School kitchens fry in large batches at the hottest and greasiest place in the room, and operators struggle to staff it. A catering operator wants a cooking robot arm, with its own basket gripper and stand, to work beside a frying kettle. It takes filled mesh baskets from a trolley, lowers them into the oil, shakes them, tilts them in any direction to drain, and puts them back.

Cooks walk past and work next to it, so it must stop when it touches someone and stay safe when power fails. The operator's own technicians keep the machines running for ten years. They must be able to change the gripper on site and repair the arm without scrapping large parts. Surfaces are wiped down daily with hot water and detergent.

A separate cabinet holds supply and controller. Each basket hangs centrally from an upright round bar of 40 mm. The bar has two collars, 100 mm across, whose outer faces are 160 mm apart, and it runs on past both.

The maker is a robot builder with a general machine shop and assembly hall. It has regular suppliers for metal and plastic forming, castings, forgings, heat treatment, coatings, electronics and drive components.

| Need | Target or limit |
|---|---|
| Volume | 300 a year |
| Payload, gripper included | 20 kg at 1700 mm reach |
| Filled basket | 140 N |
| Basket grip height | 500 to 1100 mm above floor, 1500 mm from the arm's upright axis |
| Quarter turn with full basket | 2 s or less |
| Return to a basket | within 1 mm |
| Basket drop at power loss | 50 mm or less |
| Footprint | 600 x 650 mm |
| Mass with stand | 180 kg or less |
| Supply | 48 V DC, 40 A, 100 A peaks |
| Sealing of the arm | IP54 |
| Duty | 100 baskets a day, 200 days a year |
| Tool face | ISO 9409-1-50-4-M6 |
| Contact with people | ISO 10218-1 |

## Design

**What the basket asks of the arm**

The basket sets the loads. Its bar will hang about 300 mm beyond the tool face, because jaws need length to keep the gripper away from the oil. I allow 4.7 kg for the gripper. With 14.3 kg of basket that makes 19.0 kg, inside the 20 kg.

The worst static case is the arm stretched out level. At the shoulder the basket gives 140 N x 2.0 m = 280 N m and the gripper about 85 N m. I estimate 330 N m for the links, so the total is about 700 N m. The elbow sees about 280 N m by the same count. The wrist sees 140 N x 0.42 m plus about 12 N m, or 71 N m.

**Arm or gantry, and how many axes**

A gantry would carry the load easily, but its rails would have to cross trolley and kettle under the extraction hood, where fat collects. An arm on a stand leaves that space free. Four axes could move a level basket, but draining it in any direction needs three turning axes at the wrist. So I take six: base, shoulder, elbow, forearm roll, wrist pitch and tool roll.

The reach divides into 845 mm of upper arm, 734 mm to the wrist centre and 121 mm to the tool face: 1700 mm. A straight forearm would stand in the way when the hand folds back. I curve it sideways by 208 mm, so the hand turns past it. With the long jaws fitted, the fold back toward the elbow is still blocked, so the controller must bar it while they are on, which isn't in the model yet.

**Where the shoulder stands**

Baskets are gripped between 500 and 1100 mm, so the shoulder should be near 800 mm. A low stand with the arm's foot on top would do that, but foot screws, connector and cable would lie in the splashes. Instead the base stands on a 20 mm deck at 470 mm, inside a 650 mm pedestal, and rises through the top sheet. The shoulder axis comes to 814 mm. A split collar closes the gap.

**One joint in four sizes**

Every joint needs high torque, no backlash and a hole for cables. Planetary gears have backlash that grows with wear, and a 1 mm return at 2 m leaves little for it. Strain wave gears with frameless motors give the ratio in one stage and keep the middle open. Taking 75 % efficiency:

- Base and shoulder: 7.2 N m x 160 x 0.75 = 864 N m, rated 860, peak 1534.
- Elbow: 3.6 x 160 x 0.75 = 432 N m, rated 382, peak 841.
- Roll and pitch: 1.2 x 100 x 0.75 = 90 N m, rated 87, peak 204, but capped at 150 for the pitch.
- Tool roll: 0.7 x 100 x 0.75 = 52.5 N m, rated 52, peak 107.

Shoulder, forearm roll and wrist pitch are the hardest worked, each at a little over 80 % of its rating. The shoulder's gear set has full life at 688 N m and 2000 rpm. The holding torque exceeds that only in the level, stretched pose; at 80°/s the motor turns slightly faster, at 2130 rpm.

One crossed roller bearing per joint carries the next link. At the base, the shoulder's peak tilts a 135 mm roller circle with 2 x 1534 / 0.135 = 22.7 kN. The bearing's static rating is 59 kN, which the supplier must confirm. Margins shrink toward the hand. The elbow's peak reaches the forearm roll's bearing with about 750 N m, so 2 x 750 / 0.075 = 20 kN against 24 kN, a thin margin for the supplier to confirm. At its gear's full peak, the wrist pitch would load the last bearing with up to 2 x 204 / 0.058 = 7.0 kN, which is all of its rating. So the controller caps that peak at 150 N m, which gives 5.2 kN. With the hand bent, the forearm roll tilts that bearing too, by up to the same 7.0 kN, so the controller must then hold the resultant of both torques to 150 N m; the model caps only the pitch so far.

A four-spoke torque sensor sits between gear and output, so the arm can feel contact. Each motor shaft has a spring-applied brake. The shoulder's holds 16 x 160 = 2560 N m. One encoder reads the motor, and a second reads the output through a steel tube that also keeps the harness off the spinning shaft.

I build gear, bearing, sensor, motor and brake as a cartridge that slides into its housing from the front. A technician can take out a drive and keep the casting.

**Links and their making**

The base, the six housings and the forearm are hollow shapes, most of them branched or curved. Milling them from solid would waste most of the block, and die casting tools don't suit 300 a year. They are sand cast in A356 round one core each, with general walls of 4 to 8 mm, or 12 mm in the base, and machined only at openings and seats.

The upper arm is straight, so it is 6061 tube, 120 x 8 mm. The shoulder's peak of 1534 N m gives 21 MPa, or about 27 MPa across a ring of screw holes. The holes' edges see about 63 MPa, or 29 MPa at the static 700 N m; 6061-T6 yields at 276 MPa and endures about 95 MPa. Turned collars are bonded to its ends, and the coupling screws reach into the tube should a bond fail.

Links join by a spigot, radial screws and one clocking pin. Axial flanges would need outside rims that hold grease. A silicone band covers most of these screws and peels off for service.

Gear cases and output flanges are turned 7075. Motor shafts, sensors and cable tubes are 42CrMo4. The caps are moulded, which suits their domed walls and screw wells. The pedestal is 304 stainless: laser-cut and folded cladding over four square legs.

**Holding a basket that gets shaken**

A hook would be simpler, but the basket would swing on it. I use two parallel jaws driven by one pinion between two racks. Open, there are 180 mm between the upper jaw's pegs and the lower plate; closed, 140 mm. The 160 mm collars sit in the middle, with 10 mm of travel for each jaw.

The actuator gives 8 N m on a 10 mm pitch radius, so 400 N a jaw. Under a 140 N basket, 330 N is left on the upper one. Forks 44 mm wide straddle the 40 mm bar. If a basket tilts toward their open ends, friction alone wouldn't hold it: on greasy metal it gives about 0.1 x 800 = 80 N, against up to 140 N. So the lower fork's tips carry a lip, milled in one with them, 6 mm high and 3 mm in front of the collar. With the jaws open, it passes 4 mm under the collar. The actuator has its own brake, so a power cut doesn't open the jaws.

Each rack runs on two roller carriages 54 mm apart. Should one jaw take all the motor's peak torque, I estimate 4.7 kN on a carriage rated at 5.9 kN. That margin is thin, and the supplier must confirm the rating.

**Cables that twist**

Outside hoses would catch fat and baskets. The harness runs through the joints as loose single wires without a jacket, because a jacketed cable of that length wouldn't take ±360°. Base, wrist pitch and tool roll have short links beyond them, so two slack turns lie there. The plug sets the bore: 23.5 mm across its corners, through a 27 mm tube in the large joints.

Each joint has its own drive board, so only power, bus, stop and brake-release wires pass on. A fuse at the elbow and another at the hand allow thinner wires beyond them.

**Assembly and service**

The pedestal frame is welded and anchored first. The base goes down through the top sheet's 286 mm hole, which passes its 280 mm foot. Joints are built on the bench, then joined from the base outward, drawing each finished plug through its tube. Caps go on late, so the boards stay in reach.

The gripper is finished on the bench. Six radial screws and one plug release it.

**Check against the brief**

- Payload and reach: met, 20 kg at 1700 mm. The shoulder needs about 665 N m of 860 with that load at the tool face.
- Basket of 140 N: met at the wrist while it hangs level, with 71 of 87 N m. Tilted, it exceeds that rating if its centre lies more than about 360 mm below the grip, so I have to ask the operator for that depth. The grip is to be tested at full tilt: the basket hangs below the collars, so it pries the jaws apart and could lift over the lip. Before release I must work out from that depth whether the forks need a catch. A load centred 550 mm from the tool face must stay near 110 N.
- Grip heights at 1500 mm: met. The wrist centre then lies at most 1125 mm from the shoulder, of 1579 possible.
- Quarter turn: met by calculation, with nobody near. Stretched inertia is about 210 kg m², half of it the rotor seen through 160:1. At 860 N m and 100°/s the turn takes 1.3 s. At the end of the ramp the motor gives 2.0 kW, above its 1.6 kW rating, but only for a moment.
- Return within 1 mm: to be tested.
- Drop at power loss: missed in motion, and still to be tested from rest. If the shoulder's brake bites after 0.09 s, that joint alone lets the basket fall 27 mm from rest and about 10 mm more while it stops. Elbow and wrist sag as well until their own brakes bite, so the 50 mm may be missed. A stretched arm lowering at 80°/s moves the basket at 2.8 m/s, so with those 27 mm of fall it goes about 280 mm before the brake even bites. The cabinet needs a buffer that keeps the drives braking until every brake has bitten, and the controller a cap on lowering speed; both must be worked out for 50 mm, and cycles get longer.
- Footprint: met, about 525 x 583 mm with door screws and cable grommet.
- Mass: met, 159 kg estimated.
- Supply: not shown yet. In the level lift, 700 N m at 80°/s is 980 W at the joint, or about 1300 W with the gear's losses, of 1920 W available. Winding and drive losses, the other joints, brakes and electronics still have to be added up. The controller plans combined moves within the limit.
- IP54: to be tested. Joints, couplings and caps are sealed; the pedestal isn't. Daily wiping is to be tested too: alkaline detergent attacks anodised aluminium, so the operator must name the one in use.
- Duty: to be tested in the heat beside a kettle, for the 200 000 baskets of ten years. The twisting harness is the least certain part.
- Tool face: met, with four M6 on a 50 mm circle, a 63 mm boss, a 31.5 mm recess and a 6 mm pin.
- Contact with people: missed so far, and the touch itself is to be tested on the finished arm. At 100°/s a basket 1500 mm out moves at 2.6 m/s, so the speed must drop near people, and the quarter turn then takes longer. Safety laser scanners that see every side of the arm must trigger that, early enough that it is slow before anyone comes within reach. Their places and range have to be worked out from the kitchen's layout and the arm's stopping time. I have to ask the operator whether more than 2 s is acceptable then. The jaws' 400 N can also crush a finger; a guard or force limit is still to be worked out.
- Volume: the processes suit it, but capacity isn't shown. Suppliers and assembly hall must confirm 2400 castings and 1800 cartridges a year.

One more miss: the arm's joints have no hard stops. Range limits are in software, so a control fault could overtwist a harness. A safety-rated monitor on each joint's encoders must cut the drives before that, with room for the run-on until the brakes bite. Its logic and that room have to be worked out: at 180°/s, a joint whose brake bites after 0.09 s turns 16° before it even begins to stop.

The model that follows still lacks the buffer, speed cap, scanners, range monitor and the jaws' guard or force limit. I won't release it until all five are in, because each keeps people from hot fat or a moving arm or gripper.

design.py (build123d, millimetres) builds the pieces and their assembly, and ends with product, the parts list, where each made piece names the folder of its shop programs. Its other words: bodies: what moves as one, the first standing still; joins: how the copies of a body hold; joints: a tree, each at 0 in the pose drawn; stops: copies that meet at the end of a range; couples: gears, screws, belts and cables; cables: drawn only; order: each copy with the way it comes from, and how far; show: about six seconds of the product at work; stands: false if it is held, hung or bolted down; mounted: what a wall, door or bench holds; carries: the load of its use; yearly: how many are made in a year; spec: the ratings, loads, sizes and flows of such a product; drives: what moves each axis; tools: tool points with their payload. Part 1 of 4:

FILE: design.py
"""Six-axis cooking robot, 20 kg at 1700 mm, with its basket gripper and pedestal."""

import functools
import math
from collections import namedtuple
from dataclasses import dataclass

from build123d import *


# ---------------------------------------------------------------- axes and pose
MOUNT_Z = 470  # the base stands on a plate inside the pedestal
SHOULDER_HEIGHT, UPPER_ARM, FOREARM, WRIST_TO_FLANGE = 344, 845, 734, 121
POSE = {"J1": -44, "J2": 1, "J3": 113, "J4": -67, "J5": -49, "J6": -32.5}
LIMIT = {"J1": 360, "J2": 125, "J3": 160, "J4": 360, "J5": 360, "J6": 360}
SPEED = {"J1": 100, "J2": 80, "J3": 100, "J4": 180, "J5": 180, "J6": 180}
PEAK = {"J5": 150}  # the controller caps it below the gear set's limit, to spare J6's main bearing

# ---------------------------------------------------------------- fits and threads
PLAY, SLIP, PRESS, BOND = 0.04, 0.1, 0.02, 0.1  # on the diameter: off a pilot, off what slides into its seat, on a pressed seat; on each side: in a bonded one
CENTRED = 0.01  # off each pilot and seat that centres a strain wave set or a code ring: h5 in H6
LEAD, EDGE_BREAK = 0.5, 0.3  # lead-in chamfer; chamfer on a cut edge that a hand meets
PIN_ROOM = 0.2  # on the hole for a pin that only clocks what a pilot centres
PIN_SLOT = 0.6  # the second of two dowels goes into a slot, so much longer than wide along the line between them
SHIM, NIP = 0.2, 0.03  # each ring of a main bearing lies on a shim, picked for its measured width so that it stands NIP proud of its seat
STOCK = 2.5  # what a casting carries on a machined bore
OVER = 4  # and beyond a machined end
PITCH = {2: 0.4, 2.5: 0.45, 3: 0.5, 4: 0.7, 5: 0.8, 6: 1, 8: 1.25, 10: 1.5, 12: 1.75, 14: 2}
CLEAR = {2: 2.4, 2.5: 2.9, 3: 3.4, 4: 4.5, 5: 5.5, 6: 6.6, 8: 9, 10: 11, 12: 13.5, 14: 15.5}
HEAD = {2: 3.8, 2.5: 4.5, 3: 5.5, 4: 7, 5: 8.5, 6: 10, 8: 13, 10: 16, 12: 18, 14: 21}
KEY = {2: 1.5, 2.5: 2, 3: 2.5, 4: 3, 5: 4, 6: 5, 8: 6, 10: 8, 12: 10, 14: 12}
NUT = {4: (9, 3.5), 5: (10, 4)}  # DIN 929 weld nuts: across flats, height
DRILL_POINT = 118

Ring = namedtuple("Ring", "bore outer width")
Bolts = namedtuple("Bolts", "count d length circle")
Holes = namedtuple("Holes", "places d depth tap thread bore bore_depth sink ream blind pitch", defaults=(0, 0, 0, 0, 0, False, False, 0))

# ---------------------------------------------------------------- link couplings: spigot, radial screws, clocking pin
Coupling = namedtuple("Coupling", "skin spigot lap count d length pin band")
BAND, BAND_BUTT = 1.5, 0.5
C206 = Coupling(206, 188, 24, 12, 8, 20, 6, BAND)
C160 = Coupling(160, 144, 20, 12, 6, 16, 5, BAND)
C150 = Coupling(150, 136, 24, 12, 6, 20, 4, 0)
C116 = Coupling(116, 102, 16, 12, 5, 12, 4, BAND)
C98 = Coupling(98, 84, 16, 8, 5, 12, 4, BAND)
C90 = Coupling(90, 80, 13, 6, 4, 10, 3, 0)
C86 = Coupling(86, 66, 16, 6, 5, 16, 3, 0)
SEAM_GAP, SOCKET_FLOOR = 1, 4
SEAM_CORD, SEAM_CHAMFER = 1.5, 2  # the spigot's chamfer squeezes an O-ring into the socket's corner by a fifth
SPIGOT_RELIEF = 0.3  # a spigot whose shoulder seats on the socket's rim ends so far short of the floor

# ---------------------------------------------------------------- drive boards and their plugs
BOARD_T = 1.6
OUTWARD, INWARD, FORWARD, BACKWARD = 0, 180, -90, 90  # the way that a plug's mouth or a cable faces in its joint
Plug = namedtuple("Plug", "angle radius length width height facing pins", defaults=[(0, 0, 0, 0)])  # power pins: count, pitch, hole, set back
# A harness is a bundle of loose single wires with no jacket: two 48 V cores, the CAN pair, two stop channels and the brake release supply.
Harness = namedtuple("Harness", "name core bundle amps signals")  # diameters of a core and of the whole; its plugs' rating; thin wires
TRUNK, SPUR, TOOL_RUN = Harness("large", 4, 8.2, 100, 5), Harness("small", 2.6, 5.4, 25, 5), Harness("tool", 1.4, 3.8, 5, 2)
Board = namedtuple("Board", "name family d hole posts outer inner phase motor_amps plugs fuse", defaults=[0])  # inner: the harness in the tube
LARGE = Board("large", "large", 96, 26, 86, TRUNK, TRUNK, 3.6, 80, {
    "Inner harness": Plug(-33, 28, 12, 22, 12, BACKWARD, (2, 10, 4, 0)), "Outer harness": Plug(27, 31, 22, 22, 11, OUTWARD, (2, 10, 4, 0)),
    "Motor": Plug(262, 36, 20, 24, 9, OUTWARD, (3, 7.5, 3.5, 4)),
    "Brake": Plug(222, 42, 8, 7, 3, OUTWARD), "Motor encoder": Plug(112, 42, 8, 7, 3, OUTWARD), "Output encoder": Plug(128, 42, 8, 7, 3, OUTWARD),
    "Torque": Plug(147, 19, 5, 7, 5, BACKWARD), "Cap": Plug(90, 19, 5, 7, 5, BACKWARD)})
SMALL = Board("small", "small", 60, 14, 47, SPUR, SPUR, 1.8, 25, {
    "Inner harness": Plug(-30, 20, 8, 11, 8, BACKWARD, (2, 5.5, 1.9, -1)), "Outer harness": Plug(28, 19, 15, 11, 7, OUTWARD, (2, 5.5, 1.9, 0)),
    "Motor": Plug(262, 21, 14, 14, 5, OUTWARD, (3, 5.7, 1.4, 3.5)),
    "Brake": Plug(210, 25, 8, 7, 3, OUTWARD), "Motor encoder": Plug(107, 25, 8, 7, 3, OUTWARD), "Output encoder": Plug(133, 25, 8, 7, 3, OUTWARD),
    "Torque": Plug(150, 13.5, 5, 7, 5, BACKWARD), "Cap": Plug(90, 13.5, 5, 7, 5, BACKWARD)})
# The fuses on the boards of J3 and J6 guard the thinner cores beyond them.
BRANCH = LARGE._replace(name="elbow", inner=SPUR, fuse=25, plugs=LARGE.plugs | {"Inner harness": SMALL.plugs["Inner harness"]._replace(radius=27)})
LAST = SMALL._replace(name="hand", inner=TOOL_RUN, fuse=3, plugs=SMALL.plugs | {"Inner harness": Plug(-30, 20, 6, 8, 8, BACKWARD, (2, 2.5, 1, -1.2))})
SIGNAL_D, WIRE_D, BUS_D, LEAD_GAP, BOARD_GRIP = 1.6, 1.2, 1, 0.4, 3
GAUGE_WIRE_D = 0.6  # a torque sensor's lead twists in the tube too, so it is four loose wires, sealed into their bush with silicone
# Where a joint turns all round and the next link is short, the harness lies there in two slack turns, of this radius and rise.
SLACK = {"J1": (60, 50), "J5": (32, 18), "J6": (26, 11)}
LEAD_HOLE, LEAD_INSET, LEAD_SQUEEZE = 8, 2, 0.14  # passes the torque sensor's plug, lies so far inside the gauges, and squeezes its grommet
CLIP, CLIP_ANGLE, CLIP_SCREW = (8, 1), 12, Bolts(1, 3, 6, 0)  # P-clip for the harness on each motor case: width, thickness
PIN_TAIL, PIN_PLAY = 2, 0.2  # a header's pins: beyond the board, and in their holes
# A large board's bridge is cooled through a soft pad and a plate into two lugs of the housing: 18 W at 38 A through 2 K/W.
# The pad's upper ply is cut away round switches and shunts, so it is squeezed by 12 % on the board and 20 % on the switches.
HEAT_PLATE, HEAT_RADIUS, HEAT_CORNER, GAP_PAD, PAD_SQUEEZE = (32, 44, 5), 37, 6.5, (25, 40, 2.5), 0.3  # radial, across, thick
SWITCH, SWITCH_OFFSET, PAD_POCKETS = (6, 5, 1), 3.7, ((7, 22), (8, 36))  # a row of switches lies so far to each side of the phase pins' holes
PIN_WINDOW = (22, 6.5)  # through pad and plate: 1.6 of air round each phase pin
HEAT_SCREWS, HEAT_SCREW_RADIUS, HEAT_LUG, HEAT_SEAT = Bolts(2, 4, 12, 31), 46, (13, 14), 16  # lug: width, height; width of its milled seat
POST_ANGLE, POST_THREAD, POST_FLATS, POST_STUD = 60, 3, 5, 6
LOW_POST, HIGH_POST, BRACKET_T, BRACKET_FLAT, BRACKET_PIN, BRACKET_PIN_ANGLE = 8, 15, 3, 38, (3, 16), 30
CODE_HUB, CODE_LIP, SET_SCREW, HUB_SCREW_Z, HUB_SCREW_ANGLE = 8, 1, Bolts(1, 2, 4, 0), -5, 166
HEAD_SIZE, HEAD_SCREWS, HEAD_ANGLE = (9, 16, 3.5), 11, 120  # encoder read head: radial, across, high
HEAD_SCREW, CODE_RING_T, CODE_GAP = Bolts(2, 2, 8, 0), 3, 0.5


# ---------------------------------------------------------------- joint cartridges: z = 0 at the housing's front, output toward +z
@dataclass(frozen=True, eq=False)
class Size:
    size: int  # strain wave set
    ratio: int
    rated: int  # continuous at the joint: at most motor x ratio x 0.75, and within the gear set's limit for average torque
    peak: int  # the gear set's limit for repeated peaks
    average: int  # its limit for average torque
    coupling: Coupling
    board: Board
    case: float  # gear case, which pilots in the housing; all behind it is 1 smaller or more
    flange: tuple  # its flange: diameter, thickness
    ring: float  # seam ring's thickness
    ring_screws: Bolts
    main: Ring  # crossed roller bearing
    main_rating: str
    main_seal: Ring
    shoulder: float  # the torque sensor's shoulder behind that bearing
    slots: tuple  # between the sensor's spokes: mean diameter, width, spoke
    web: float
    flange_screws: Bolts
    cup: Ring  # flexspline
    boss: Ring
    cup_screws: Bolts
    spline: Ring  # circular spline, bore = its pilots
    spline_screws: Bolts
    stack_pin: tuple  # clocks the motor to the gear case: diameter, length
    plate: float  # bearing flange and motor case flange, each
    bearing: Ring
    bearing_name: str
    spring: tuple  # wave washer: waves, thickness, newtons as fitted
    snap: tuple  # snap rings on the motor shaft: thickness, radial width, depth of the groove
    hub_seat: float  # under wave generator and brake hub
    seal: Ring
    stator: Ring
    rotor: Ring
    motor: str
    motor_case: float
    wire_room: float
    shaft_bore: float
    tube: tuple  # bore, outside
    tube_press: float  # on its seat in the output flange, which grows more than the tube as the joint warms
    tube_seal: Ring  # in the motor shaft's rear end: keeps grease from encoders and brake
    tube_bearing: Ring  # flanged, in the encoder bracket: centres the output's code ring
    brake: Ring
    brake_torque: float
    brake_screws: Bolts
    code_ring: float
    grams: dict

    rim = property(lambda m: m.ring + SEAM_GAP)
    race = property(lambda m: (m.main.bore + m.main.outer) / 2)
    retainer = property(lambda m: m.bearing.outer + 2 * RETAINER_RIM)
    tube_seat = property(lambda m: m.tube[1] - 1)
    journal = property(lambda m: m.bearing.bore + PRESS / 2)
    lead_radius = property(lambda m: (m.board.inner.bundle + SIGNAL_D) / 2 + LEAD_GAP)
    gauge_lead = property(lambda m: m.slots[0] / 2 - LEAD_INSET)
    phase_radius = property(lambda m: m.stator.outer / 2 - 1 - 1.5 * m.board.phase)
    z_cup = property(lambda m: -m.main.width - m.shoulder)
    z_plate = property(lambda m: m.z_cup - m.cup.width)
    z_spline = property(lambda m: m.z_plate + m.spline.width)
    z_case = property(lambda m: m.z_plate - m.plate)
    z_retainer = property(lambda m: m.z_plate - SEAL_DEPTH - m.seal.width - BEARING_LIP)
    z_front = property(lambda m: m.z_retainer - m.bearing.width)
    z_stator = property(lambda m: m.z_front - FLANGE_LIP - WINDING_GAP)
    z_rotor = property(lambda m: m.z_stator - (m.stator.width - m.rotor.width) / 2)
    z_rear = property(lambda m: m.z_stator - m.stator.width - m.wire_room)
    z_brake = property(lambda m: m.z_rear - m.bearing.width - SPRING_GAP - BEARING_LIP)
    z_posts = property(lambda m: m.z_brake - m.brake.width)
    z_bracket = property(lambda m: m.z_posts - LOW_POST)
    z_shaft_end = property(lambda m: m.z_bracket + HEAD_SIZE[2] + CODE_GAP)
    z_code = property(lambda m: m.z_bracket - BRACKET_T - HEAD_SIZE[2] - CODE_GAP)
    z_board = property(lambda m: m.z_bracket - BRACKET_T - HIGH_POST)
    z_heat = property(lambda m: m.z_board + GAP_PAD[2] - PAD_SQUEEZE + HEAT_PLATE[2])
    z_floor = property(lambda m: m.rim + m.web)
    head_radius = property(lambda m: m.code_ring / 2 - 2)


PILOT, SEAL_DEPTH, WINDING_GAP, BEARING_LIP, FLAT, CLAMP_T, GAUGE_ROOM, FLANGE_LIP = 2, 2.5, 1.5, 2, 0.6, 3, 2, 1.5
RETAINER_RIM, RETAINER_NIP, RETAINER_SCREWS = 7, 0.15, Bolts(6, 2.5, 8, 0)  # the front motor bearing stands RETAINER_NIP proud of its seat
SHAFT_NOSE, SNAP_PLAY, SNAP_GAP = 6, 0.05, 3  # the motor shaft beyond the wave generator; a snap ring in its groove, and between its ends
SEAL_LEAD_ANGLE, TUBE_LAND, TUBE_FLANGE = 25, 0.4, (1.5, 1)  # the cable tube's tip; its bearing's flange: over the diameter, thick
HUB_NOSE_WALL, TUBE_FLOAT = 1, 0.5  # the nose on the output code ring's hub, and the end play that it leaves that bearing
WEB_FILLET, WEB_MARGIN = 2, 1.5  # on both sides of an output flange's web; its flat floor ends so far outside the screw heads
CASE_PIN, CASE_PIN_LENGTH, CASE_PIN_SUNK, RING_RIM, SKIRT_GAP, NOTCH_CORNER = 3, 8, 5, 1.5, 1.7, 3
O_RING, O_GROOVE, SPOKES, COILS, POLES = 2, (1.5, 2.8), 4, 12, 14
BRAKE_ENGAGED, BRAKE_DISC, SPRING_GAP, SPRING_SQUEEZE, SPRING_WIDTH = 7, (3, 5), 1, 0.6, 3
# Size 50 has its full catalogue life at 688 N m and 2000 rpm; J2 goes over that only when it is stretched out level.
S50 = Size(50, 160, 860, 1534, 1096, C206, LARGE, case=171, flange=(198, 9), ring=12, ring_screws=Bolts(12, 8, 25, 185),
           main=Ring(120, 150, 16), main_seal=Ring(130, 145, 7), shoulder=5, slots=(86, 6, 14), web=12, flange_screws=Bolts(12, 8, 40, 106),
           cup=Ring(125, 127, 63), boss=Ring(40, 80, 8), cup_screws=Bolts(8, 14, 25, 60), spline=Ring(135, 170, 22),
           spline_screws=Bolts(16, 8, 55, 150), stack_pin=(5, 50), plate=10, bearing=Ring(50, 65, 7), bearing_name="6810", seal=Ring(50, 58, 4),
           stator=Ring(75, 115, 50), rotor=Ring(57, 74, 36), motor="7.2 N m, 22 N m peak, 1.6 kW", motor_case=126, wire_room=4, shaft_bore=36,
           tube=(27, 31), tube_seal=Ring(30, 40, 4), tube_bearing=Ring(30, 37, 4), spring=(6, 0.5, 115), snap=(1.5, 2.3, 0.4), hub_seat=48,
           brake=Ring(54, 124, 24), brake_torque=16, brake_screws=Bolts(3, 5, 25, 102),
           tube_press=0.06, code_ring=64, main_rating="full complement, C 26 kN, C0 59 kN",
           grams=dict(inner=330, outer=390, cup=390, spline=1560, wave=1250, stator=1350, rotor=400, brake=1450, disc=160))
S40 = Size(40, 160, 382, 841, 586, C160, BRANCH, case=136, flange=(154, 7), ring=10, ring_screws=Bolts(16, 5, 20, 146),
           main=Ring(90, 130, 16), main_seal=Ring(105, 120, 7), shoulder=4, slots=(68, 4, 11), web=6, flange_screws=Bolts(16, 5, 30, 81),
           cup=Ring(100, 102, 51), boss=Ring(32, 64, 6), cup_screws=Bolts(8, 10, 20, 50), spline=Ring(110, 135, 17),
           spline_screws=Bolts(16, 6, 45, 120), stack_pin=(5, 40), plate=9, bearing=Ring(40, 52, 7), bearing_name="6808", seal=Ring(40, 47, 4),
           stator=Ring(61, 94, 42), rotor=Ring(46, 60, 30), motor="3.6 N m, 11 N m peak, 900 W", motor_case=104, wire_room=8, shaft_bore=29,
           tube=(22, 26), tube_seal=Ring(25, 33, 4), tube_bearing=Ring(25, 32, 4), spring=(5, 0.45, 85), snap=(1.5, 2.3, 0.4), hub_seat=38,
           brake=Ring(44, 102, 22), brake_torque=8, brake_screws=Bolts(3, 4, 25, 82),
           tube_press=0.06, code_ring=54, main_rating="C 31 kN, C0 45 kN",
           grams=dict(inner=340, outer=410, cup=235, spline=780, wave=685, stator=720, rotor=230, brake=880, disc=100))
# J3's peak tilts J4 with 750 N m: 5.3 kN on the worst ring screw, prying included, under its preload of 6 kN and its proof load of 8.5.
S25 = Size(25, 100, 87, 204, 140, C116, SMALL, case=95, flange=(112, 5), ring=9, ring_screws=Bolts(20, 5, 20, 104),
           main=Ring(60, 90, 13), main_seal=Ring(70, 78, 5), shoulder=3, slots=(43, 3, 7), web=9.5, flange_screws=Bolts(12, 4, 30, 53),
           cup=Ring(62.5, 64, 34), boss=Ring(20, 40, 4), cup_screws=Bolts(8, 6, 12, 30), spline=Ring(67, 85, 10),
           spline_screws=Bolts(16, 4, 30, 75), stack_pin=(3, 28), plate=6, bearing=Ring(25, 37, 7), bearing_name="6805", seal=Ring(25, 33, 4),
           stator=Ring(39, 60, 36), rotor=Ring(29, 38, 26), motor="1.2 N m, 3.6 N m peak, 370 W", motor_case=66, wire_room=4, shaft_bore=18,
           tube=(13, 16), tube_seal=Ring(15, 21, 3), tube_bearing=Ring(15, 21, 4), spring=(4, 0.4, 80), snap=(1.2, 1.75, 0.3), hub_seat=24,
           brake=Ring(28, 64, 16), brake_torque=2.2, brake_screws=Bolts(3, 3, 20, 50),
           tube_press=0.04, code_ring=36, main_rating="C 18 kN, C0 24 kN",
           grams=dict(inner=135, outer=165, cup=70, spline=180, wave=170, stator=260, rotor=90, brake=250, disc=30))
S20 = Size(20, 100, 52, 107, 64, C90, LAST, case=71, flange=(84, 4), ring=6, ring_screws=Bolts(16, 3, 12, 78),
           main=Ring(50, 66, 8), main_seal=Ring(55, 63, 5), shoulder=3, slots=(35, 3, 5), web=3, flange_screws=Bolts(12, 3, 16, 44),
           cup=Ring(50, 51, 29), boss=Ring(16, 32, 4), cup_screws=Bolts(8, 5, 10, 24), spline=Ring(54, 70, 7.5),
           spline_screws=Bolts(16, 3, 25, 62), stack_pin=(3, 24), plate=6, bearing=Ring(20, 32, 7), bearing_name="6804", seal=Ring(20, 28, 4),
           stator=Ring(33, 50, 24), rotor=Ring(24, 32, 16), motor="0.7 N m, 2 N m peak, 220 W", motor_case=55, wire_room=4, shaft_bore=14,
           tube=(10, 13), tube_seal=Ring(12, 16, 3), tube_bearing=Ring(12, 18, 4), spring=(3, 0.45, 60), snap=(1.2, 1.75, 0.3), hub_seat=19,
           brake=Ring(22, 55, 14), brake_torque=0.8, brake_screws=Bolts(3, 3, 16, 41),
           tube_press=0.04, code_ring=34, main_rating="C 5 kN, C0 7 kN",
           grams=dict(inner=36, outer=44, cup=40, spline=110, wave=95, stator=120, rotor=45, brake=160, disc=20))
SIZES = (S50, S40, S25, S20)

# ---------------------------------------------------------------- housings: a barrel along -z for the cartridge, a neck along +x
Cap = namedtuple("Cap", "name d height crown")  # crown: diameter of the flat top
CAP_WALL, GASKET_T, CAP_SCREW, CAP_INSET, CAP_BOSS, CAP_PILOT, CAP_SEAT = 2.5, 2, Bolts(3, 3, 12, 0), 6.5, (9, 16), (5.6, 1.5), 2.5
LIGHT, CAP136, CAP98, CAP86 = Cap("142", 142, 13, 104), Cap("136", 136, 22, 60), Cap("98", 98, 21, 26), Cap("86", 86, 35, 36)
GASKET_GAP = 1.35  # the caps' pilots stop the foam's squeeze at a third
CAP_SKIRT, LIGHT_WINDOW, LED_RING = 1.2, 94, Ring(104, 118, 3)
LED_SEAT, LED_RIBS, LED_RIB = 6, 6, 1.5  # the LEDs face the light ring's flank from so high in it, on so many ribs of that thickness
BUTTON_D, BUTTON_CIRCLE, BUTTONS = 8, 21, 4  # hand-guiding buttons on the last cap

# barrel rows: depth, diameter, shift toward the neck, slant; neck rows: x, size along the barrel, size across, shift toward the front
Housing = namedtuple("Housing", "size coupling cap neck_at neck_length wall blend barrel neck")
SHOULDER = Housing(S50, C206, LIGHT, 120, 138, 7.5, 8,
                   ((-OVER, 206, 0, 0), (40, 206, 0, 0), (85, 203, 0, 0), (130, 193, 0, 0), (170, 178, 0, 6), (204, 160, 0, 14), (230, 142, 0, 20)),
                   ((114, 206, 206, 0), (80, 200, 196, 0), (45, 188, 176, 0), (10, 170, 148, 0)))
LOWER = Housing(S50, C150, CAP136, 110, 134, 8, 8,
                ((-OVER, 206, 0, 0), (40, 206, 0, 0), (85, 203, 0, 0), (125, 195, 0, 0), (165, 179, -2, 5), (198, 158, -4, 11), (222, 136, -6, 15)),
                ((110, 151, 151, 0), (80, 161, 161, 0), (50, 172, 170, 2), (15, 176, 172, 4)))
UPPER = Housing(S40, C150, CAP136, 110, 112, 6.5, 6,
                ((-OVER, 160, 0, 0), (40, 160, 0, 0), (85, 160, 0, 0), (120, 159, 0, 0), (155, 153, -1, 5), (182, 145, -2, 10), (204, 136, -4, 15)),
                ((88, 150, 150, 0), (62, 152, 148, 0), (36, 154, 142, 2), (10, 154, 130, 4)))
ELBOW = Housing(S25, C160, CAP98, 112, 140, 5, 8,
                ((-OVER, 116, 0, 0), (30, 118, 0, 0), (65, 122, 0, 0), (100, 123, 0, 0), (128, 118, -1, 6), (150, 109, -2, 13), (165, 98, -4, 18)),
                ((118, 160, 160, 0), (85, 146, 140, 7), (50, 130, 112, 18), (12, 122, 88, 24)))
WRIST = Housing(S25, C98, CAP98, 82, 92, 4.5, 8,
                ((-OVER, 115, 0, 0), (28, 124, 0, 0), (60, 128, 0, 0), (92, 127, 0, 0), (122, 120, -1, 6), (147, 109, -2, 13), (165, 98, -4, 18)),
                ((86, 99, 98.5, 0), (76, 102, 100, 0), (57, 123, 104, -7), (36, 143, 106, -12), (10, 144, 104, -8)))
HAND = Housing(S20, C116, CAP86, 68, 116, 4, 6,
               ((-OVER, 90, 0, 0), (25, 91, 0, 0), (55, 92, 0, 0), (85, 92, 0, 0), (108, 90, 0, 4), (128, 86, 0, 8)),
               ((98, 115, 115, 0), (70, 109, 98, 0), (40, 102, 76, 1), (8, 98, 60, 2)))
WRIST_OFFSET = HAND.neck_length + S25.rim + WRIST.neck_at

# ---------------------------------------------------------------- base, upper arm, forearm
BASE_HEIGHT = SHOULDER_HEIGHT - SHOULDER.neck_at - S50.rim
FOOT_D, FOOT_T, BASE_WALL, BASE_ROOT = 280, 25, 12, 218  # below the pedestal's top
BASE_SCREWS, BASE_DOWELS = Bolts(6, 12, 40, 252), Bolts(2, 8, 20, 252)
INLET_Z, INLET_FACE, INLET_PAD, INLET_THREAD, INLET_PITCH = 60, 113, 48, 32, 1.5
BASE_RECESS, BASE_COVER_T, BASE_SEAL, BASE_COVER_SCREWS = (228, 6), 3, 200, Bolts(6, 4, 10, 216)
TUBE_D, TUBE_WALL, COLLAR_LENGTH, COLLAR_TIP, COLLAR_LIP = 120, 8, 37, 130, 3
TUBE_START = LOWER.neck_length - C150.lap + COLLAR_LIP
TUBE_LENGTH = UPPER_ARM - TUBE_START - (UPPER.neck_length - C150.lap + COLLAR_LIP)
FOREARM_LENGTH, FOREARM_WALL, FOREARM_BORE = FOREARM - ELBOW.neck_at - S25.rim - WRIST.neck_length, 5, 67
# forearm rows: along the roll axis, offset, diameter, slope
FOREARM_ROWS = ((-OVER, 0, 116, 0), (20, 0, 115, 0), (60, 1, 109, 3), (110, 8, 101, 13), (170, 30, 95, 26), (233, 68, 88, 35), (296, 117, 81, 37),
                (358, 164, 76, 32), (418, 195, 76, 19), (467, 206, 82, 5), (497, WRIST_OFFSET, 91, 0), (FOREARM_LENGTH + STOCK, WRIST_OFFSET, 99, 0))

# ---------------------------------------------------------------- tool flange: its face is ISO 9409-1-50-4-M6
TOOL_LENGTH = WRIST_TO_FLANGE - HAND.neck_at - S20.rim
ISO_BOSS, ISO_RECESS, ISO_SCREWS, ISO_DOWEL = (63, 6.5), (31.5, 6.2), Bolts(4, 6, 12, 50), 6
TOOL_ROOM, TOOL_LEDGE, TOOL_FLOOR, TOOL_THREAD, TOOL_DRILL = 74, (54, 29), 31.5, 9.8, 12
SOCKET_Z, SOCKET_ANGLE, SOCKET_THREAD, SOCKET_PITCH, SOCKET_SEAT = 21, 35, 8, 1, 44  # M8 eight-pin sockets, IEC 61076-2-104
TOOL_BOARD_D, TOOL_SCREWS = 70, Bolts(3, 3, 6, 62)
TOOL_HARNESS = Plug(180, 17, 10, 8, 6, INWARD, (2, 2.5, 1, 0))
TIE, TIE_HOLE, TIE_AT = (2.5, 1), 3, 4  # a cable tie through the board relieves that plug: width, thickness; so far off the axis
TOOL_LEADS = [Plug(side * SOCKET_ANGLE, 16, 8, 12, 4, OUTWARD) for side in (-1, 1)]

# ---------------------------------------------------------------- gripper: z from the tool face, x up
COUPLER_FLOOR, COUPLER_BORE, NECK_BORE, NECK_CONE, NECK_PILOT, BODY_Z = 11, 20, 53, 18, (84, 4), 72
COUPLER_T = COUPLER_FLOOR + C86.lap
GROMMET_Z, GROMMET_D, TOOL_LEAD, TOOL_PLUG, GRIP_PLUG = 36, 11, 4.5, (8.5, 24), (8, 20, 7)  # the last: diameter, length, depth in its socket
BODY_SIZE, BODY_CORNER, COVER_T, COVER_SCREWS, NECK_SCREWS = (120, 96, 42), 6, 12, (80, 90), Bolts(4, 5, 25, 70)
VENT_AT, VENT_HEAD, VENT_THREAD = (10, 11), (11, 3), (6, 0.75, 7)  # along the body and up from its back; thread: diameter, pitch, length
GEARMOTOR, GEARMOTOR_PILOT, GEARMOTOR_SCREWS, GEARMOTOR_SHAFT, MOTOR_WALL = (52, 75), 24, Bolts(4, 3, 10, 44), 10, 9
MODULE, PINION_TEETH, PINION_WIDTH, BACKLASH, PINION_KEY = 1, 20, 18, 0.1, (3, 6.4, 16)  # DIN 6885 key: width, reach, length
KEYWAY = PINION_KEY[0] + 0.06  # broached at the wide end of D10, the standard's sliding fit
PINION_SHOULDER, PINION_NIP, PINION_WASHER, PINION_SCREW = 14, 0.3, Ring(4.3, 12, 1), Bolts(1, 4, 10, 0)  # ISO 7093 washer
COVER_SCREW, JAW_SCREW = Bolts(4, 3, 20, 0), Bolts(2, 6, 30, 24)
# Each jaw runs on a size 10 rail in two roller carriages of C0 5.9 kN. At the motor's peak each bears 2.6 kN with the basket,
# and 4.7 kN if one jaw takes all the torque
RAIL, RAIL_Y, RAIL_PITCH, RAIL_SCREW, RAIL_SUNK, RACEWAY = (108, 10, 8), 25, 25, Bolts(4, 3, 10, 0), 3.5, (2, 5.5)  # raceway: width, height
CARRIAGE, CARRIAGE_TOP, CARRIAGE_PITCH, CARRIAGE_HOLES, CARRIAGE_SCREW = (35, 20, 11.5), 13, 54, (13, 15), Bolts(4, 2.5, 10, 0)
RACK_LENGTH, RACK_BACK, RACK_T, RACK_CHAMFER, RACK_LUG, LUG_SUNK, JAW_STROKE = 90, 13.5, 7, 4, (40, 12), 3, 20
POCKET_DEPTH, POCKET_CORNER, COVER_ROOM = 16, 3.5, 8
COVER_CORD, COVER_GROOVE, WIPER_CORD, WIPER_GROOVE, WIPER_GAP = 1.5, (1.15, 2), 2.5, (1.8, 3.3), 0.3  # grooves: depth, width
POCKET_FLOOR = BODY_SIZE[2] - POCKET_DEPTH
RAIL_Z = BODY_Z + POCKET_FLOOR
RACK_Z = RAIL_Z + CARRIAGE_TOP
POST_Z = BODY_Z + BODY_SIZE[2] + COVER_T + WIPER_GAP
JAW_POST, JAW_GAP, JAW_T, JAW_WIDTH, FORK_WIDTH = (138, 30, 25), 196, 10, 90, 44
POST_ROOT = 40  # so much of a post's face lies between its plate and the wiper's track
LOWER_JAW, UPPER_JAW = (102, 250, 360), (25, 250, 325)  # heel, root of the fork, tip
JAW_LIP = (348, 6)  # in front of the lower collar, whose bar stands 300 from the tool face: where the lip begins, and its height
GUSSET, GUSSET_HOLES = (102, 76, 60, 5), ((30, 36, 24), (74, 33, 18))  # height, foot, top, thickness
PEG, PEGS = (20, 16, 10), ((308, 33.5), (215, 18), (88, 0))  # diameter, length, tenon; each row: along, half spread

# ---------------------------------------------------------------- pedestal
PEDESTAL, PEDESTAL_SHIFT, PANEL_T, PANEL_BEND, TOP_T = (520, 580, 650), -40, 2, 3, 3
FLOOR_T, DECK, DECK_T, LEG, LEG_WALL, LEG_SPREAD, ANCHORS, ANCHOR_D, DECK_HOLE = 10, 340, 20, 50, 3, 280, (440, 500), 18, 150  # frame inside
TOP_HOLE, TRIM_D, TRIM_T, TRIM_PLAY, TRIM_SEAL, TRIM_SCREWS = 286, 330, 6, 1, 1.5, Bolts(6, 5, 16, 308)
DOOR, DOOR_LAP, DOOR_Z, DOOR_SCREW, CABLE_HOLE = (480, 540), 20, 325, 4, 60


# ================================================================ shared features
def profile(*corners):
    """Half section for a revolve about z, from (diameter, z) or (diameter, z, chamfer)."""
    spots = [Vector(c[0] / 2, c[1]) for c in corners]
    points = []
    for k, (corner, spot) in enumerate(zip(corners, spots)):
        beside = (spots[k - 1], spots[(k + 1) % len(spots)])
        points += [spot + (other - spot).normalized() * corner[2] for other in beside] if len(corner) > 2 else [spot]
    with BuildSketch(Plane.XZ) as half:
        Polygon(*points, align=None)
    return half.sketch


def sleeve(bore, outer, front, back, lead=0):
    edge = (lead,) if lead else ()
    inner = edge if bore else ()
    return profile((bore, front, *inner), (outer, front, *edge), (outer, back, *edge), (bore, back, *inner))


def bolt_circle(bolts, z, back=False, start=None):
    """Places on a bolt circle; each one's z points out of the work."""
    start = 180 / bolts.count if start is None else start
    return [Rot(0, 0, start + k * 360 / bolts.count) * Pos(bolts.circle / 2, 0, z) * Rot(180 * back, 0, 0) for k in range(bolts.count)]


def radial(angles, radius, z):
    return [Rot(0, 0, angle) * Pos(radius, 0, z) * Rot(0, 90, 0) for angle in angles]


def tapped(places, d, thread, through=0):
    core = round(d - PITCH[d] + 0.01, 1)
    return Holes(places, core, through or thread + 3 * PITCH[d], tap=d, thread=through or thread, blind=not through)


def cleared(places, d, depth, sunk=0):
    return Holes(places, CLEAR[d], depth, bore=HEAD[d] + 1 if sunk else 0, bore_depth=sunk)


def reamed(places, d, depth):
    """A blind hole for a dowel that goes in so deep."""
    return Holes(places, d, depth + 1, ream=True, blind=True)


def pin_slot(d):
    """Length and width of the slot for a second dowel."""
    return d + PIN_SLOT, d


def seats(h):
    """Where the heads of the screws in these holes bear."""
    return [p * Pos(0, 0, -h.bore_depth) for p in h.places]


def hole_shape(h):
    """What one hole takes away, with its mouth at the origin."""
    point = h.d / 2 / math.tan(math.radians(DRILL_POINT / 2)) if h.blind else 0
    wide = h.tap or h.d
    mouth = [(h.bore, 1), (h.bore, -h.bore_depth), (wide, -h.bore_depth)] if h.bore else [(wide, 1)]
    if h.sink:
        mouth = [(h.sink + 4, 2), (wide, (wide - h.sink) / 2)]
    step = [(wide, -h.thread), (h.d, -h.thread)] if h.tap and h.blind else []
    with BuildPart() as shape:
        revolve(profile((0, mouth[0][1]), *mouth, *step, (h.d if h.blind else wide, -h.depth), (0, -h.depth - point)), Axis.Z)
    return shape.part


def drill(sets):
    for h in sets:
        shape = hole_shape(h)
        with Locations(*h.places):
            add(shape, mode=Mode.SUBTRACT)


def revolved(section, place=Location()):
    with BuildPart() as body:
        revolve(section, Axis.Z)
    return place * body.part


def coupling_angles(c):
    return [(k + 0.5) * 360 / c.count for k in range(c.count)]


def coupling_heads(c):
    """The radius of the screw heads' faces."""
    return c.skin / 2 - c.band - 0.5


def coupling_screws(c):
    """A coupling's own frame has the socket's rim at z = 0 and its floor at z = lap."""
    return radial(coupling_angles(c), coupling_heads(c), c.lap / 2)


def pin_length(c):
    """The pins of the tube collars reach on into the arm tube, and hold J3 parallel to J2 while the bond cures."""
    return (4 if c is C150 else 2) * c.pin


def coupling_pin(c):
    return radial([0], c.spigot / 2 + c.pin - 1 - pin_length(c), c.pin + 1)


def spigot_bore(c):
    return c.spigot - 3 * c.d - 1


def socket_holes(c, at=Location()):
    return [Holes([at * p for p in coupling_screws(c)], CLEAR[c.d], (c.skin - c.spigot) / 2 - c.band + 1, sink=2.24 * c.d)]


def spigot_holes(c, at=Location(), blind=False):
    wall, thread = (c.spigot - spigot_bore(c)) / 2, c.length + c.spigot / 2 - coupling_heads(c) + 2 * PITCH[c.d]
    return [tapped([at * p for p in radial(coupling_angles(c), c.spigot / 2, c.lap / 2)], c.d, thread, through=0 if blind else wall + 1),
            Holes([at * p for p in radial([0], c.spigot / 2, c.pin + 1)], c.pin, pin_length(c) - c.pin + 1.5, ream=True, blind=True)]


def socket_cut(c, at=Location()):
    """What is machined from a socket: its end, bore, band seat and the notch for the clocking pin."""
    wide = c.skin + 12
    seat = [(c.skin - 2 * c.band, 0, LEAD), (c.skin - 2 * c.band, c.lap - 1), (wide, c.lap - 1)] if c.band else [(wide, 0)]
    with BuildPart() as cut:
        revolve(profile((0, -10), (0, c.lap), (c.spigot, c.lap), (c.spigot, 0, LEAD), *seat, (wide, -10)), Axis.Z)
        with Locations((c.skin / 2 - 4, 0, 0)):
            Box(16, c.pin + PLAY, 2 * notch_depth(c))
    return at * cut.part


def notch_depth(c):
    return 1.5 * c.pin + 1.5


# ================================================================ housings
def row_plane(depth, shift, slant):
    s, c = math.sin(math.radians(slant)), math.cos(math.radians(slant))
    return Plane((shift, 0, -depth), x_dir=(-c, 0, s), z_dir=(-s, 0, -c))


def cap_place(h):
    depth, _, shift, slant = h.barrel[-1]
    return row_plane(depth, shift, slant).location


def socket_place(h):
    return Plane((h.neck_length, 0, -h.neck_at), x_dir=(0, 0, -1), z_dir=(-1, 0, 0)).location


def cap_screws(cap, z):
    return bolt_circle(CAP_SCREW._replace(circle=cap.d - 2 * CAP_INSET), z, start=0)


def barrel(h, wall=0):
    """The barrel with its machining stock; with wall, the room in it, which runs past both ends."""
    (before, wider, *_), (depth, d, shift, slant) = h.barrel[-2:]
    past = OVER + bool(wall)
    with BuildPart() as body:
        for k, (at, size, *lean) in enumerate(h.barrel[:-1]):
            with BuildSketch(row_plane(at if k else -past, *lean)):
                Circle(size / 2 - wall)
        with BuildSketch(row_plane(depth, shift, slant).offset(past)):
            Circle((d - 1.15 * past * (wider - d) / (depth - before)) / 2 - wall)
        loft()
    return body.part


def neck(h, wall=0):
    end = (h.neck_length + OVER + bool(wall), h.coupling.skin, h.coupling.skin, 0)
    with BuildPart() as body:
        for x, along, across, shift in (end, *h.neck):
            with BuildSketch(Plane((x, 0, shift - h.neck_at), x_dir=(0, 0, 1), z_dir=(1, 0, 0))):
                Circle(1)
                scale(by=(along / 2 - wall, across / 2 - wall, 1))
        loft()
    return body.part


@functools.cache
def housing_skin(h):
    with BuildPart() as skin:
        add(barrel(h))
        add(neck(h))
        curved = skin.faces().filter_by(GeomType.PLANE, reverse=True)
        fillet([e for e in curved[0].edges() if e in curved[1].edges()], h.blend)
    return skin.part


def ring_thread(m):
    return 2 * m.ring_screws.d + 3


def ledge_depth(m):
    return m.flange[1] + ring_thread(m) + m.ring_screws.d + 1


def socket_ledge(c, wall, at):
    """The thick end of a cast wall, which the socket is bored from."""
    bore = c.spigot - 2 * SOCKET_FLOOR
    return revolved(profile((bore, -10), (bore, c.lap + 3), (c.skin + 6, c.lap + 3 + 2 * wall), (c.skin + 40, c.lap + 3 + 2 * wall),
                            (c.skin + 40, -10)), at)


def cooled(m):
    return m.board.family == "large"


def under_bridge(m, radius, z):
    """On the motor plug's side of a joint; x points outward and z toward the cap."""
    return Rot(0, 0, m.board.plugs["Motor"].angle) * Pos(radius, 0, z) * Rot(180, 0, 0)


def heat_screws(z):
    return bolt_circle(HEAT_SCREWS, z)


def heat_seat(m):
    return under_bridge(m, HEAT_SCREW_RADIUS, m.z_heat)


def heat_lugs(m):
    """They stand in from the wall; the phase leads run between them."""
    width, height = HEAT_LUG
    with BuildPart() as lugs:
        with BuildSketch(Plane.XY.offset(STOCK)):
            with Locations(*[p.position + (2 * width, 0) for p in heat_screws(0)]):
                SlotCenterToCenter(4 * width, width)
        extrude(amount=-STOCK - height)
        fillet(lugs.edges().group_by(Axis.Z)[0], 3)
    return heat_seat(m) * lugs.part


def lug_holes(m):
    return [tapped([heat_seat(m) * p for p in heat_screws(0)], HEAT_SCREWS.d, 8.5)] if cooled(m) else []


@functools.cache
def housing_room(h):
    """The cored room, less the ledge for the cartridge, the thick end of the neck, the cap's bosses and the heat plate's lugs."""
    m, skin = h.size, h.size.coupling.skin
    bore, deep = m.case - 2 * STOCK, ledge_depth(m)
    d, length = CAP_BOSS
    with BuildPart() as branch:
        add(neck(h, h.wall))
        add(socket_ledge(h.coupling, h.wall, socket_place(h)), mode=Mode.SUBTRACT)
    with BuildPart() as boss:
        with BuildSketch(Plane.XY.offset(10)):
            with Locations((d, 0)):
                SlotCenterToCenter(2 * d, d)
        extrude(amount=-length - 10)
        fillet(boss.edges().group_by(Axis.Z)[0], 3)
    with BuildPart() as room:
        add(barrel(h, h.wall))
        add(branch.part)
        revolve(profile((bore, 10), (bore, -deep), (skin + 2, -deep - 0.6 * (skin - bore) / 2), (skin + 14, -deep + 8), (skin + 14, 10)), Axis.Z,
                mode=Mode.SUBTRACT)
        with Locations(*[cap_place(h) * p for p in cap_screws(h.cap, 0)]):
            add(boss.part, mode=Mode.SUBTRACT)
        if cooled(m):
            add(heat_lugs(m), mode=Mode.SUBTRACT)
    return room.part


def front_holes(m):
    return [tapped(bolt_circle(m.ring_screws, -m.flange[1]), m.ring_screws.d, ring_thread(m)),
            reamed(case_pin(m, -m.flange[1]), CASE_PIN, CASE_PIN_SUNK)]


def case_pin(m, z):
    return bolt_circle(m.ring_screws._replace(count=1), z)


def cap_holes(h):
    return [tapped([cap_place(h) * p for p in cap_screws(h.cap, 0)], CAP_SCREW.d, 10)._replace(bore=CAP_PILOT[0] + 0.2, bore_depth=CAP_PILOT[1])]


def housing(h):
    m, wide = h.size, h.size.coupling.skin + 10
    recess = m.flange[0] + 1
    with BuildPart() as part:
        add(housing_skin(h))
        add(housing_room(h), mode=Mode.SUBTRACT)
        revolve(profile((0, 10), (wide, 10), (wide, -SKIRT_GAP), (recess, -SKIRT_GAP), (recess, -m.flange[1]), (m.case, -m.flange[1], LEAD),
                        (m.case, -ledge_depth(m) - 3), (0, -ledge_depth(m) - 3)), Axis.Z, mode=Mode.SUBTRACT)
        add(socket_cut(h.coupling, socket_place(h)), mode=Mode.SUBTRACT)
        add(revolved(sleeve(0, h.cap.d + 10, 10, 0), cap_place(h)), mode=Mode.SUBTRACT)
        if cooled(m):
            with BuildSketch(Plane(heat_seat(m))):
                SlotCenterToCenter(HEAT_SCREWS.circle, HEAT_SEAT, rotation=90)
            extrude(amount=STOCK + 1, mode=Mode.SUBTRACT)
        drill(front_holes(m) + socket_holes(h.coupling, socket_place(h)) + cap_holes(h) + lug_holes(m))
    return part.part


def make_shoulder_housing():
    return housing(SHOULDER)


def make_lower_arm_housing():
    return housing(LOWER)


def make_upper_arm_housing():
    return housing(UPPER)


def make_elbow_housing():
    return housing(ELBOW)


def make_wrist_housing():
    return housing(WRIST)


def make_hand_housing():
    return housing(HAND)


# ================================================================ forearm, upper arm, base
FOREARM_END = Pos(WRIST_OFFSET, 0, FOREARM_LENGTH)


def forearm_loft(wall=0):
    with BuildPart() as body:
        for k, (z, x, d, slope) in enumerate(FOREARM_ROWS):
            with BuildSketch(Plane(Pos(x, 0, z - (wall and not k)) * Rot(0, slope, 0))):
                Circle(d / 2 - wall)
        loft()
    return body.part


@functools.cache
def forearm_skin():
    with BuildPart() as skin:
        add(forearm_loft())
        add(revolved(sleeve(0, C98.spigot + 2 * STOCK, C98.lap + OVER, 0), FOREARM_END))
    return skin.part


@functools.cache
def forearm_room():
    bore = FOREARM_BORE
    with BuildPart() as room:
        add(forearm_loft(FOREARM_WALL))
        add(socket_ledge(C116, FOREARM_WALL, Location()), mode=Mode.SUBTRACT)
        add(revolved(profile((0, -5), (bore, -5), (C98.skin, -45), (C98.skin + 10, -45), (C98.skin + 10, 10), (0, 10)), FOREARM_END),
            mode=Mode.SUBTRACT)
        add(revolved(sleeve(0, bore, C98.lap + OVER + 1, -5), FOREARM_END * Rot(0, 0, 90)))
    return room.part


def make_forearm():
    c, wide, end = C98, C98.skin + 10, C98.lap - SPIGOT_RELIEF
    with BuildPart() as part:
        add(forearm_skin())
        add(forearm_room(), mode=Mode.SUBTRACT)
        add(socket_cut(C116), mode=Mode.SUBTRACT)
        add(revolved(profile((0, end), (c.spigot - SLIP, end, SEAM_CHAMFER - SPIGOT_RELIEF), (c.spigot - SLIP, 0), (wide, 0), (wide, c.lap + 10),
                             (0, c.lap + 10)), FOREARM_END), mode=Mode.SUBTRACT)
        drill(socket_holes(C116) + spigot_holes(c, FOREARM_END))
    return part.part


def arm_tube_holes():
    """The coupling screws reach through the collars into these, and would keep the tube if its bond failed."""
    ends = lambda angles, z: [p for at in (z - COLLAR_LIP, TUBE_LENGTH + COLLAR_LIP - z) for p in radial(angles, TUBE_D / 2, at)]
    return [Holes(ends(coupling_angles(C150), C150.lap / 2), CLEAR[C150.d], TUBE_WALL + 1),
            Holes(ends([0], C150.lap - C150.pin - 1), C150.pin, TUBE_WALL + 1, ream=True)]


def make_arm_tube():
    with BuildPart() as part:
        revolve(sleeve(TUBE_D - 2 * TUBE_WALL, TUBE_D, TUBE_LENGTH, 0), Axis.Z)
        drill(arm_tube_holes())
    return part.part


def make_tube_collar():
    c, bore, inner, end = C150, TUBE_D + 2 * BOND, TUBE_D - 2 * TUBE_WALL, C150.lap - SPIGOT_RELIEF
    with BuildPart() as part:
        with BuildSketch(Plane.XZ):
            with BuildLine():
                flank = RadiusArc((c.skin / 2, 0), (COLLAR_TIP / 2, -COLLAR_LENGTH), 90)
                Polyline(flank @ 1, (0, -COLLAR_LENGTH), (0, 0), flank @ 0)
            make_face()
        revolve(axis=Axis.Z)
        chamfer(part.faces().filter_by(GeomType.PLANE).edges(), EDGE_BREAK)
        revolve(profile((0, 0), (c.spigot - SLIP, 0), (c.spigot - SLIP, end, SEAM_CHAMFER - SPIGOT_RELIEF), (0, end)), Axis.Z)
        revolve(profile((0, end), (inner + 2 * EDGE_BREAK, end), (inner, end - EDGE_BREAK), (inner, c.lap - COLLAR_LIP), (bore, c.lap - COLLAR_LIP),
                        (bore, 1 - COLLAR_LENGTH), (bore + 2, -COLLAR_LENGTH), (0, -COLLAR_LENGTH)), Axis.Z, mode=Mode.SUBTRACT)
        drill(spigot_holes(c))
    return part.part


# ================================================================ caps
def dome(cap, wall=0):
    """A cap's outside; with wall, the room under it."""
    r, top, crown = cap.d / 2 - wall, cap.height - wall, cap.crown / 2 - wall / 4
    flare = min(0.35 * (r - crown), 0.9 * (r - crown) ** 2 / top / 4)
    with BuildPart() as body:
        with BuildSketch(Plane.XZ):
            with BuildLine():
                flank = Bezier((r - 0.025, CAP_SKIRT), (r - flare, 0.62 * top), (crown + 0.5 * (r - crown), top), (crown, top))
                Polyline((crown, top), (0, top), (0, 0), (r, 0), flank @ 0)
            make_face()
        revolve(axis=Axis.Z)
    return Rot(0, 0, 180) * body.part


def cap_wells(cap):
    """The wells for the screw heads, which the cavity forms."""
    well = HEAD[CAP_SCREW.d] + 0.7
    return [revolved(profile((0, CAP_SEAT), (well, CAP_SEAT), (well + 1.4, 40), (0, 40)), p) for p in cap_screws(cap, 0)]


@functools.cache
def cap_room(cap):
    with BuildPart() as boss:
        with BuildSketch(Plane.XY.offset(-1)):
            with Locations((5, 0)):
                SlotCenterToCenter(10, 9.4)
        extrude(amount=41, taper=-1)
    with BuildPart() as room:
        add(dome(cap, CAP_WALL))
        with Locations(*cap_screws(cap, 0)):
            add(boss.part, mode=Mode.SUBTRACT)
        if cap is LIGHT:
            with BuildSketch(Plane.XY.offset(LED_SEAT)):
                with PolarLocations(LED_RING.bore / 2, LED_RIBS, start_angle=180 / LED_RIBS):
                    Rectangle((cap.d - LED_RING.bore) / 2, LED_RIB, align=(Align.MIN, Align.CENTER))
            extrude(amount=cap.height, taper=-1, mode=Mode.SUBTRACT)
    return room.part


def cap_shell(cap):
    d, length = CAP_PILOT[0], CAP_PILOT[1] + GASKET_GAP
    with BuildPart() as part:
        add(dome(cap))
        add(cap_room(cap), mode=Mode.SUBTRACT)
        add(cap_wells(cap), mode=Mode.SUBTRACT)
        add([revolved(profile((0, 0), (d, 0), (d - 0.2, -length), (0, -length)), p) for p in cap_screws(cap, 0)])
        drill([Holes(cap_screws(cap, CAP_SEAT), CAP_SCREW.d + 0.2, CAP_SEAT + length + 1)])
    return part.part

def make_cap_136():
    return cap_shell(CAP136)


def make_cap_98():
    return cap_shell(CAP98)


def button_places():
    return bolt_circle(Bolts(BUTTONS, 0, 0, BUTTON_CIRCLE), CAP86.height)


def make_cap_86():
    with BuildPart() as part:
        add(cap_shell(CAP86))
        drill([Holes(button_places(), BUTTON_D, CAP_WALL + 1)])
    return part.part


def make_light_ring():
    with BuildPart() as part:
        add(cap_shell(LIGHT))
        drill([Holes([Pos(0, 0, LIGHT.height)], LIGHT_WINDOW, CAP_WALL + 1)])
    return part.part


def make_shoulder_cap():
    """The dark disc in the light ring; its rib pilots in the ring's window."""
    rib = LIGHT_WINDOW - 2 * BOND
    with BuildPart() as part:
        revolve(profile((0, 0), (rib - 3.2, 0), (rib - 3, -CAP_WALL), (rib - 0.1, -CAP_WALL), (rib, 0), (LIGHT.crown, 0), (LIGHT.crown - 0.08, 2),
                        (0, 2)), Axis.Z)
        fillet(part.edges().sort_by(Axis.Z)[-1], 0.8)
    return part.part


def make_gasket(cap):
    with BuildPart() as part:
        with BuildSketch():
            Circle(cap.d / 2 - 0.3)
            with PolarLocations(cap.d / 2 - CAP_INSET, CAP_SCREW.count):
                Circle(CAP_PILOT[0] / 2 + 0.1, mode=Mode.SUBTRACT)
        extrude(amount=GASKET_T)
        with BuildSketch() as window:
            Circle(cap.d / 2 - 3.8)
            with PolarLocations(cap.d / 2 - CAP_INSET, CAP_SCREW.count):
                Circle(CAP_BOSS[0] / 2 + 0.5, mode=Mode.SUBTRACT)
            fillet([v for v in window.vertices() if Vector(v).length > cap.d / 2 - 4], 1.5)
        extrude(amount=GASKET_T, mode=Mode.SUBTRACT)
    return part.part


def band_wrap(c):
    return 360 - math.degrees(2 * BAND_BUTT / c.skin)


def make_band(c):
    """A strip that is wrapped over a coupling's screws and bonded; it peels off without the arm coming apart."""
    with BuildPart() as part:
        revolve(sleeve(c.skin - 2 * c.band, c.skin, c.lap - 1, 0), Axis.Z, band_wrap(c))
    return part.part


BASE_SOCKET = Pos(0, 0, BASE_HEIGHT) * Rot(180, 0, 0)
INLET = radial([0], INLET_FACE, INLET_Z)[0]


@functools.cache
def base_skin():
    with BuildPart() as skin:
        revolve(profile((0, -OVER), (FOOT_D, -OVER), (FOOT_D, FOOT_T), (BASE_ROOT, FOOT_T + 2), (C206.skin, BASE_HEIGHT - 2 * C206.lap),
                        (C206.skin, BASE_HEIGHT + OVER), (0, BASE_HEIGHT + OVER)), Axis.Z)
        circles = skin.edges().filter_by(GeomType.CIRCLE).sort_by(Axis.Z)
        fillet(circles[1:3], 4)
        add(revolved(profile((0, STOCK + 1), (INLET_PAD, STOCK), (INLET_PAD + 8, -14), (0, -14)), INLET))
    return skin.part


@functools.cache
def base_room():
    bore = C206.spigot - 2 * SOCKET_FLOOR
    with BuildPart() as room:
        revolve(profile((0, -OVER - 1), (BASE_ROOT - 2 * BASE_WALL, -OVER - 1), (BASE_ROOT - 2 * BASE_WALL, FOOT_T),
                        (C206.skin - 2 * BASE_WALL, BASE_HEIGHT - 2 * C206.lap),
                        (bore, BASE_HEIGHT - C206.lap - 3), (bore, BASE_HEIGHT + OVER + 1), (0, BASE_HEIGHT + OVER + 1)), Axis.Z)
    return room.part


def foot_holes():
    return [cleared(bolt_circle(BASE_SCREWS, FOOT_T + 2), BASE_SCREWS.d, FOOT_T + 2, sunk=3)._replace(bore=20)]


def foot_pins():
    return bolt_circle(BASE_DOWELS, 0, back=True, start=0)


def foot_dowels():
    return [reamed(foot_pins()[:1], BASE_DOWELS.d, BASE_DOWELS.length / 2)]


def inlet_hole():
    return [Holes([INLET], INLET_THREAD - INLET_PITCH, 21, tap=INLET_THREAD, thread=21, pitch=INLET_PITCH)]


def base_cover_threads():
    return [tapped(bolt_circle(BASE_COVER_SCREWS, BASE_RECESS[1], back=True, start=0), BASE_COVER_SCREWS.d, 9)]


def make_base():
    with BuildPart() as part:
        add(base_skin())
        add(base_room(), mode=Mode.SUBTRACT)
        revolve(sleeve(0, FOOT_D + 10, 0, -10), Axis.Z, mode=Mode.SUBTRACT)
        add(revolved(sleeve(0, INLET_PAD + 10, 10, 0), INLET), mode=Mode.SUBTRACT)
        add(socket_cut(C206, BASE_SOCKET), mode=Mode.SUBTRACT)
        revolve(sleeve(0, *BASE_RECESS, 0), Axis.Z, mode=Mode.SUBTRACT)
        revolve(sleeve(BASE_SEAL, BASE_SEAL + 2 * O_GROOVE[1], BASE_RECESS[1] + O_GROOVE[0], 0), Axis.Z, mode=Mode.SUBTRACT)
        with BuildSketch(foot_pins()[1]):
            SlotOverall(*pin_slot(BASE_DOWELS.d))
        extrude(amount=-foot_dowels()[0].depth, mode=Mode.SUBTRACT)
        drill(foot_holes() + foot_dowels() + base_cover_threads() + inlet_hole() + socket_holes(C206, BASE_SOCKET))
    return part.part


def make_base_cover():
    with BuildPart() as part:
        with BuildSketch():
            Circle(BASE_RECESS[0] / 2 - LEAD)
            with PolarLocations(BASE_COVER_SCREWS.circle / 2, BASE_COVER_SCREWS.count):
                Circle(CLEAR[BASE_COVER_SCREWS.d] / 2, mode=Mode.SUBTRACT)
        extrude(amount=BASE_COVER_T)
    return part.part


# ================================================================ made pieces of a joint; each has z = 0 at its front
def spline_thread(m):
    b = m.spline_screws
    return b.length - 2 * m.plate - m.spline.width + 2 * PITCH[b.d]


def stack_pin(m, z, back=False):
    return bolt_circle(m.spline_screws._replace(count=1), z, back, start=90)


def stack_pin_hole(m, depth):
    return Holes(stack_pin(m, 0), m.stack_pin[0] + PIN_ROOM, depth)


def gear_case_holes(m):
    d, length = m.stack_pin
    return [cleared(bolt_circle(m.ring_screws, 0), m.ring_screws.d, m.flange[1]), Holes(case_pin(m, 0), CASE_PIN + PIN_ROOM, m.flange[1]),
            tapped(bolt_circle(m.spline_screws, m.z_spline, back=True), m.spline_screws.d, spline_thread(m)),
            reamed(stack_pin(m, m.z_spline, back=True), d, length - 2 * m.plate - m.spline.width)]


def main_seat(m):
    return m.main.width + SHIM - NIP


def make_gear_case(m):
    (flange, thick), body, relief, seat = m.flange, m.case - SLIP, m.race + 2, m.main.outer + CENTRED
    with BuildPart() as part:
        revolve(profile((seat, 0, LEAD), (flange - PLAY, 0, LEAD), (flange - PLAY, -thick), (body, -thick), (body, m.z_spline, LEAD),
                        (m.spline.bore, m.z_spline, LEAD), (m.spline.bore, m.z_cup - 1), (relief, m.z_cup - 1), (relief, -main_seat(m)),
                        (seat, -main_seat(m))), Axis.Z)
        z = m.z_cup - O_RING
        revolve(sleeve(m.case - 2 * O_GROOVE[0], m.case, z + O_GROOVE[1] / 2, z - O_GROOVE[1] / 2), Axis.Z, mode=Mode.SUBTRACT)
        drill(gear_case_holes(m))
    return part.part


def seam_ring_holes(m):
    return [cleared(bolt_circle(m.ring_screws, 0), m.ring_screws.d, m.ring, sunk=m.ring_screws.d)]


def make_seam_ring(m):
    """Clamps the main bearing's outer ring and carries the output seal."""
    skin, seal, back = m.coupling.skin, m.main_seal, -m.ring - RING_RIM
    with BuildPart() as part:
        revolve(profile((seal.outer, 0, LEAD), (skin, 0, LEAD), (skin, back, EDGE_BREAK), (m.flange[0], back, LEAD), (m.flange[0], -m.ring),
                        (seal.outer - 2, -m.ring), (seal.outer - 2, -seal.width), (seal.outer, -seal.width)), Axis.Z)
        drill(seam_ring_holes(m))
    return part.part


def flange_pin(m, z, back=False):
    return bolt_circle(m.flange_screws._replace(count=1), z, back, start=90)


def torque_sensor_holes(m):
    back = m.z_cup + PILOT
    return [tapped(bolt_circle(m.flange_screws, 0), m.flange_screws.d, 0, through=-back),
            tapped(bolt_circle(m.cup_screws, -GAUGE_ROOM), m.cup_screws.d, 0, through=-back - GAUGE_ROOM),
            reamed(flange_pin(m, 0), CASE_PIN, CASE_PIN_SUNK)]


def spoke_slots(m):
    """Start angle and sweep of each slot's centre line."""
    mean, width, spoke = m.slots
    clear = math.degrees(math.asin((spoke + width) / mean))
    return [(k * 360 / SPOKES + clear, 360 / SPOKES - 2 * clear) for k in range(SPOKES)]


def make_torque_sensor(m):
    """Hub on the flexspline, rim in the main bearing, four gauged spokes between."""
    mean, width, _ = m.slots
    back, seat, bore, pilot = m.z_cup + PILOT, PILOT - main_seat(m), m.tube[1] + 1, m.boss.bore - CENTRED
    with BuildPart() as part:
        revolve(profile((bore, -GAUGE_ROOM), (mean + width + 1, -GAUGE_ROOM), (mean + width + 1, 0), (m.main.bore + PRESS, 0, LEAD),
                        (m.main.bore + PRESS, seat),
                        (m.race - 2, seat), (m.race - 2, back), (pilot, back), (pilot, back - PILOT, 0.3), (bore, back - PILOT)), Axis.Z)
        with BuildSketch():
            for start, sweep in spoke_slots(m):
                SlotArc(Edge.make_circle(mean / 2, start_angle=start, end_angle=start + sweep), width)
        extrude(amount=back, mode=Mode.SUBTRACT)
        drill(torque_sensor_holes(m))
    return part.part


def output_flange_holes(m):
    lead = Holes([Pos(-m.gauge_lead, 0, m.web)], LEAD_HOLE, m.z_floor + PILOT)
    return [cleared(bolt_circle(m.flange_screws, m.web), m.flange_screws.d, m.z_floor + PILOT), lead]


def flange_pin_hole(m):
    return [reamed(flange_pin(m, -m.rim - PILOT, back=True), CASE_PIN, CASE_PIN_LENGTH - CASE_PIN_SUNK)]
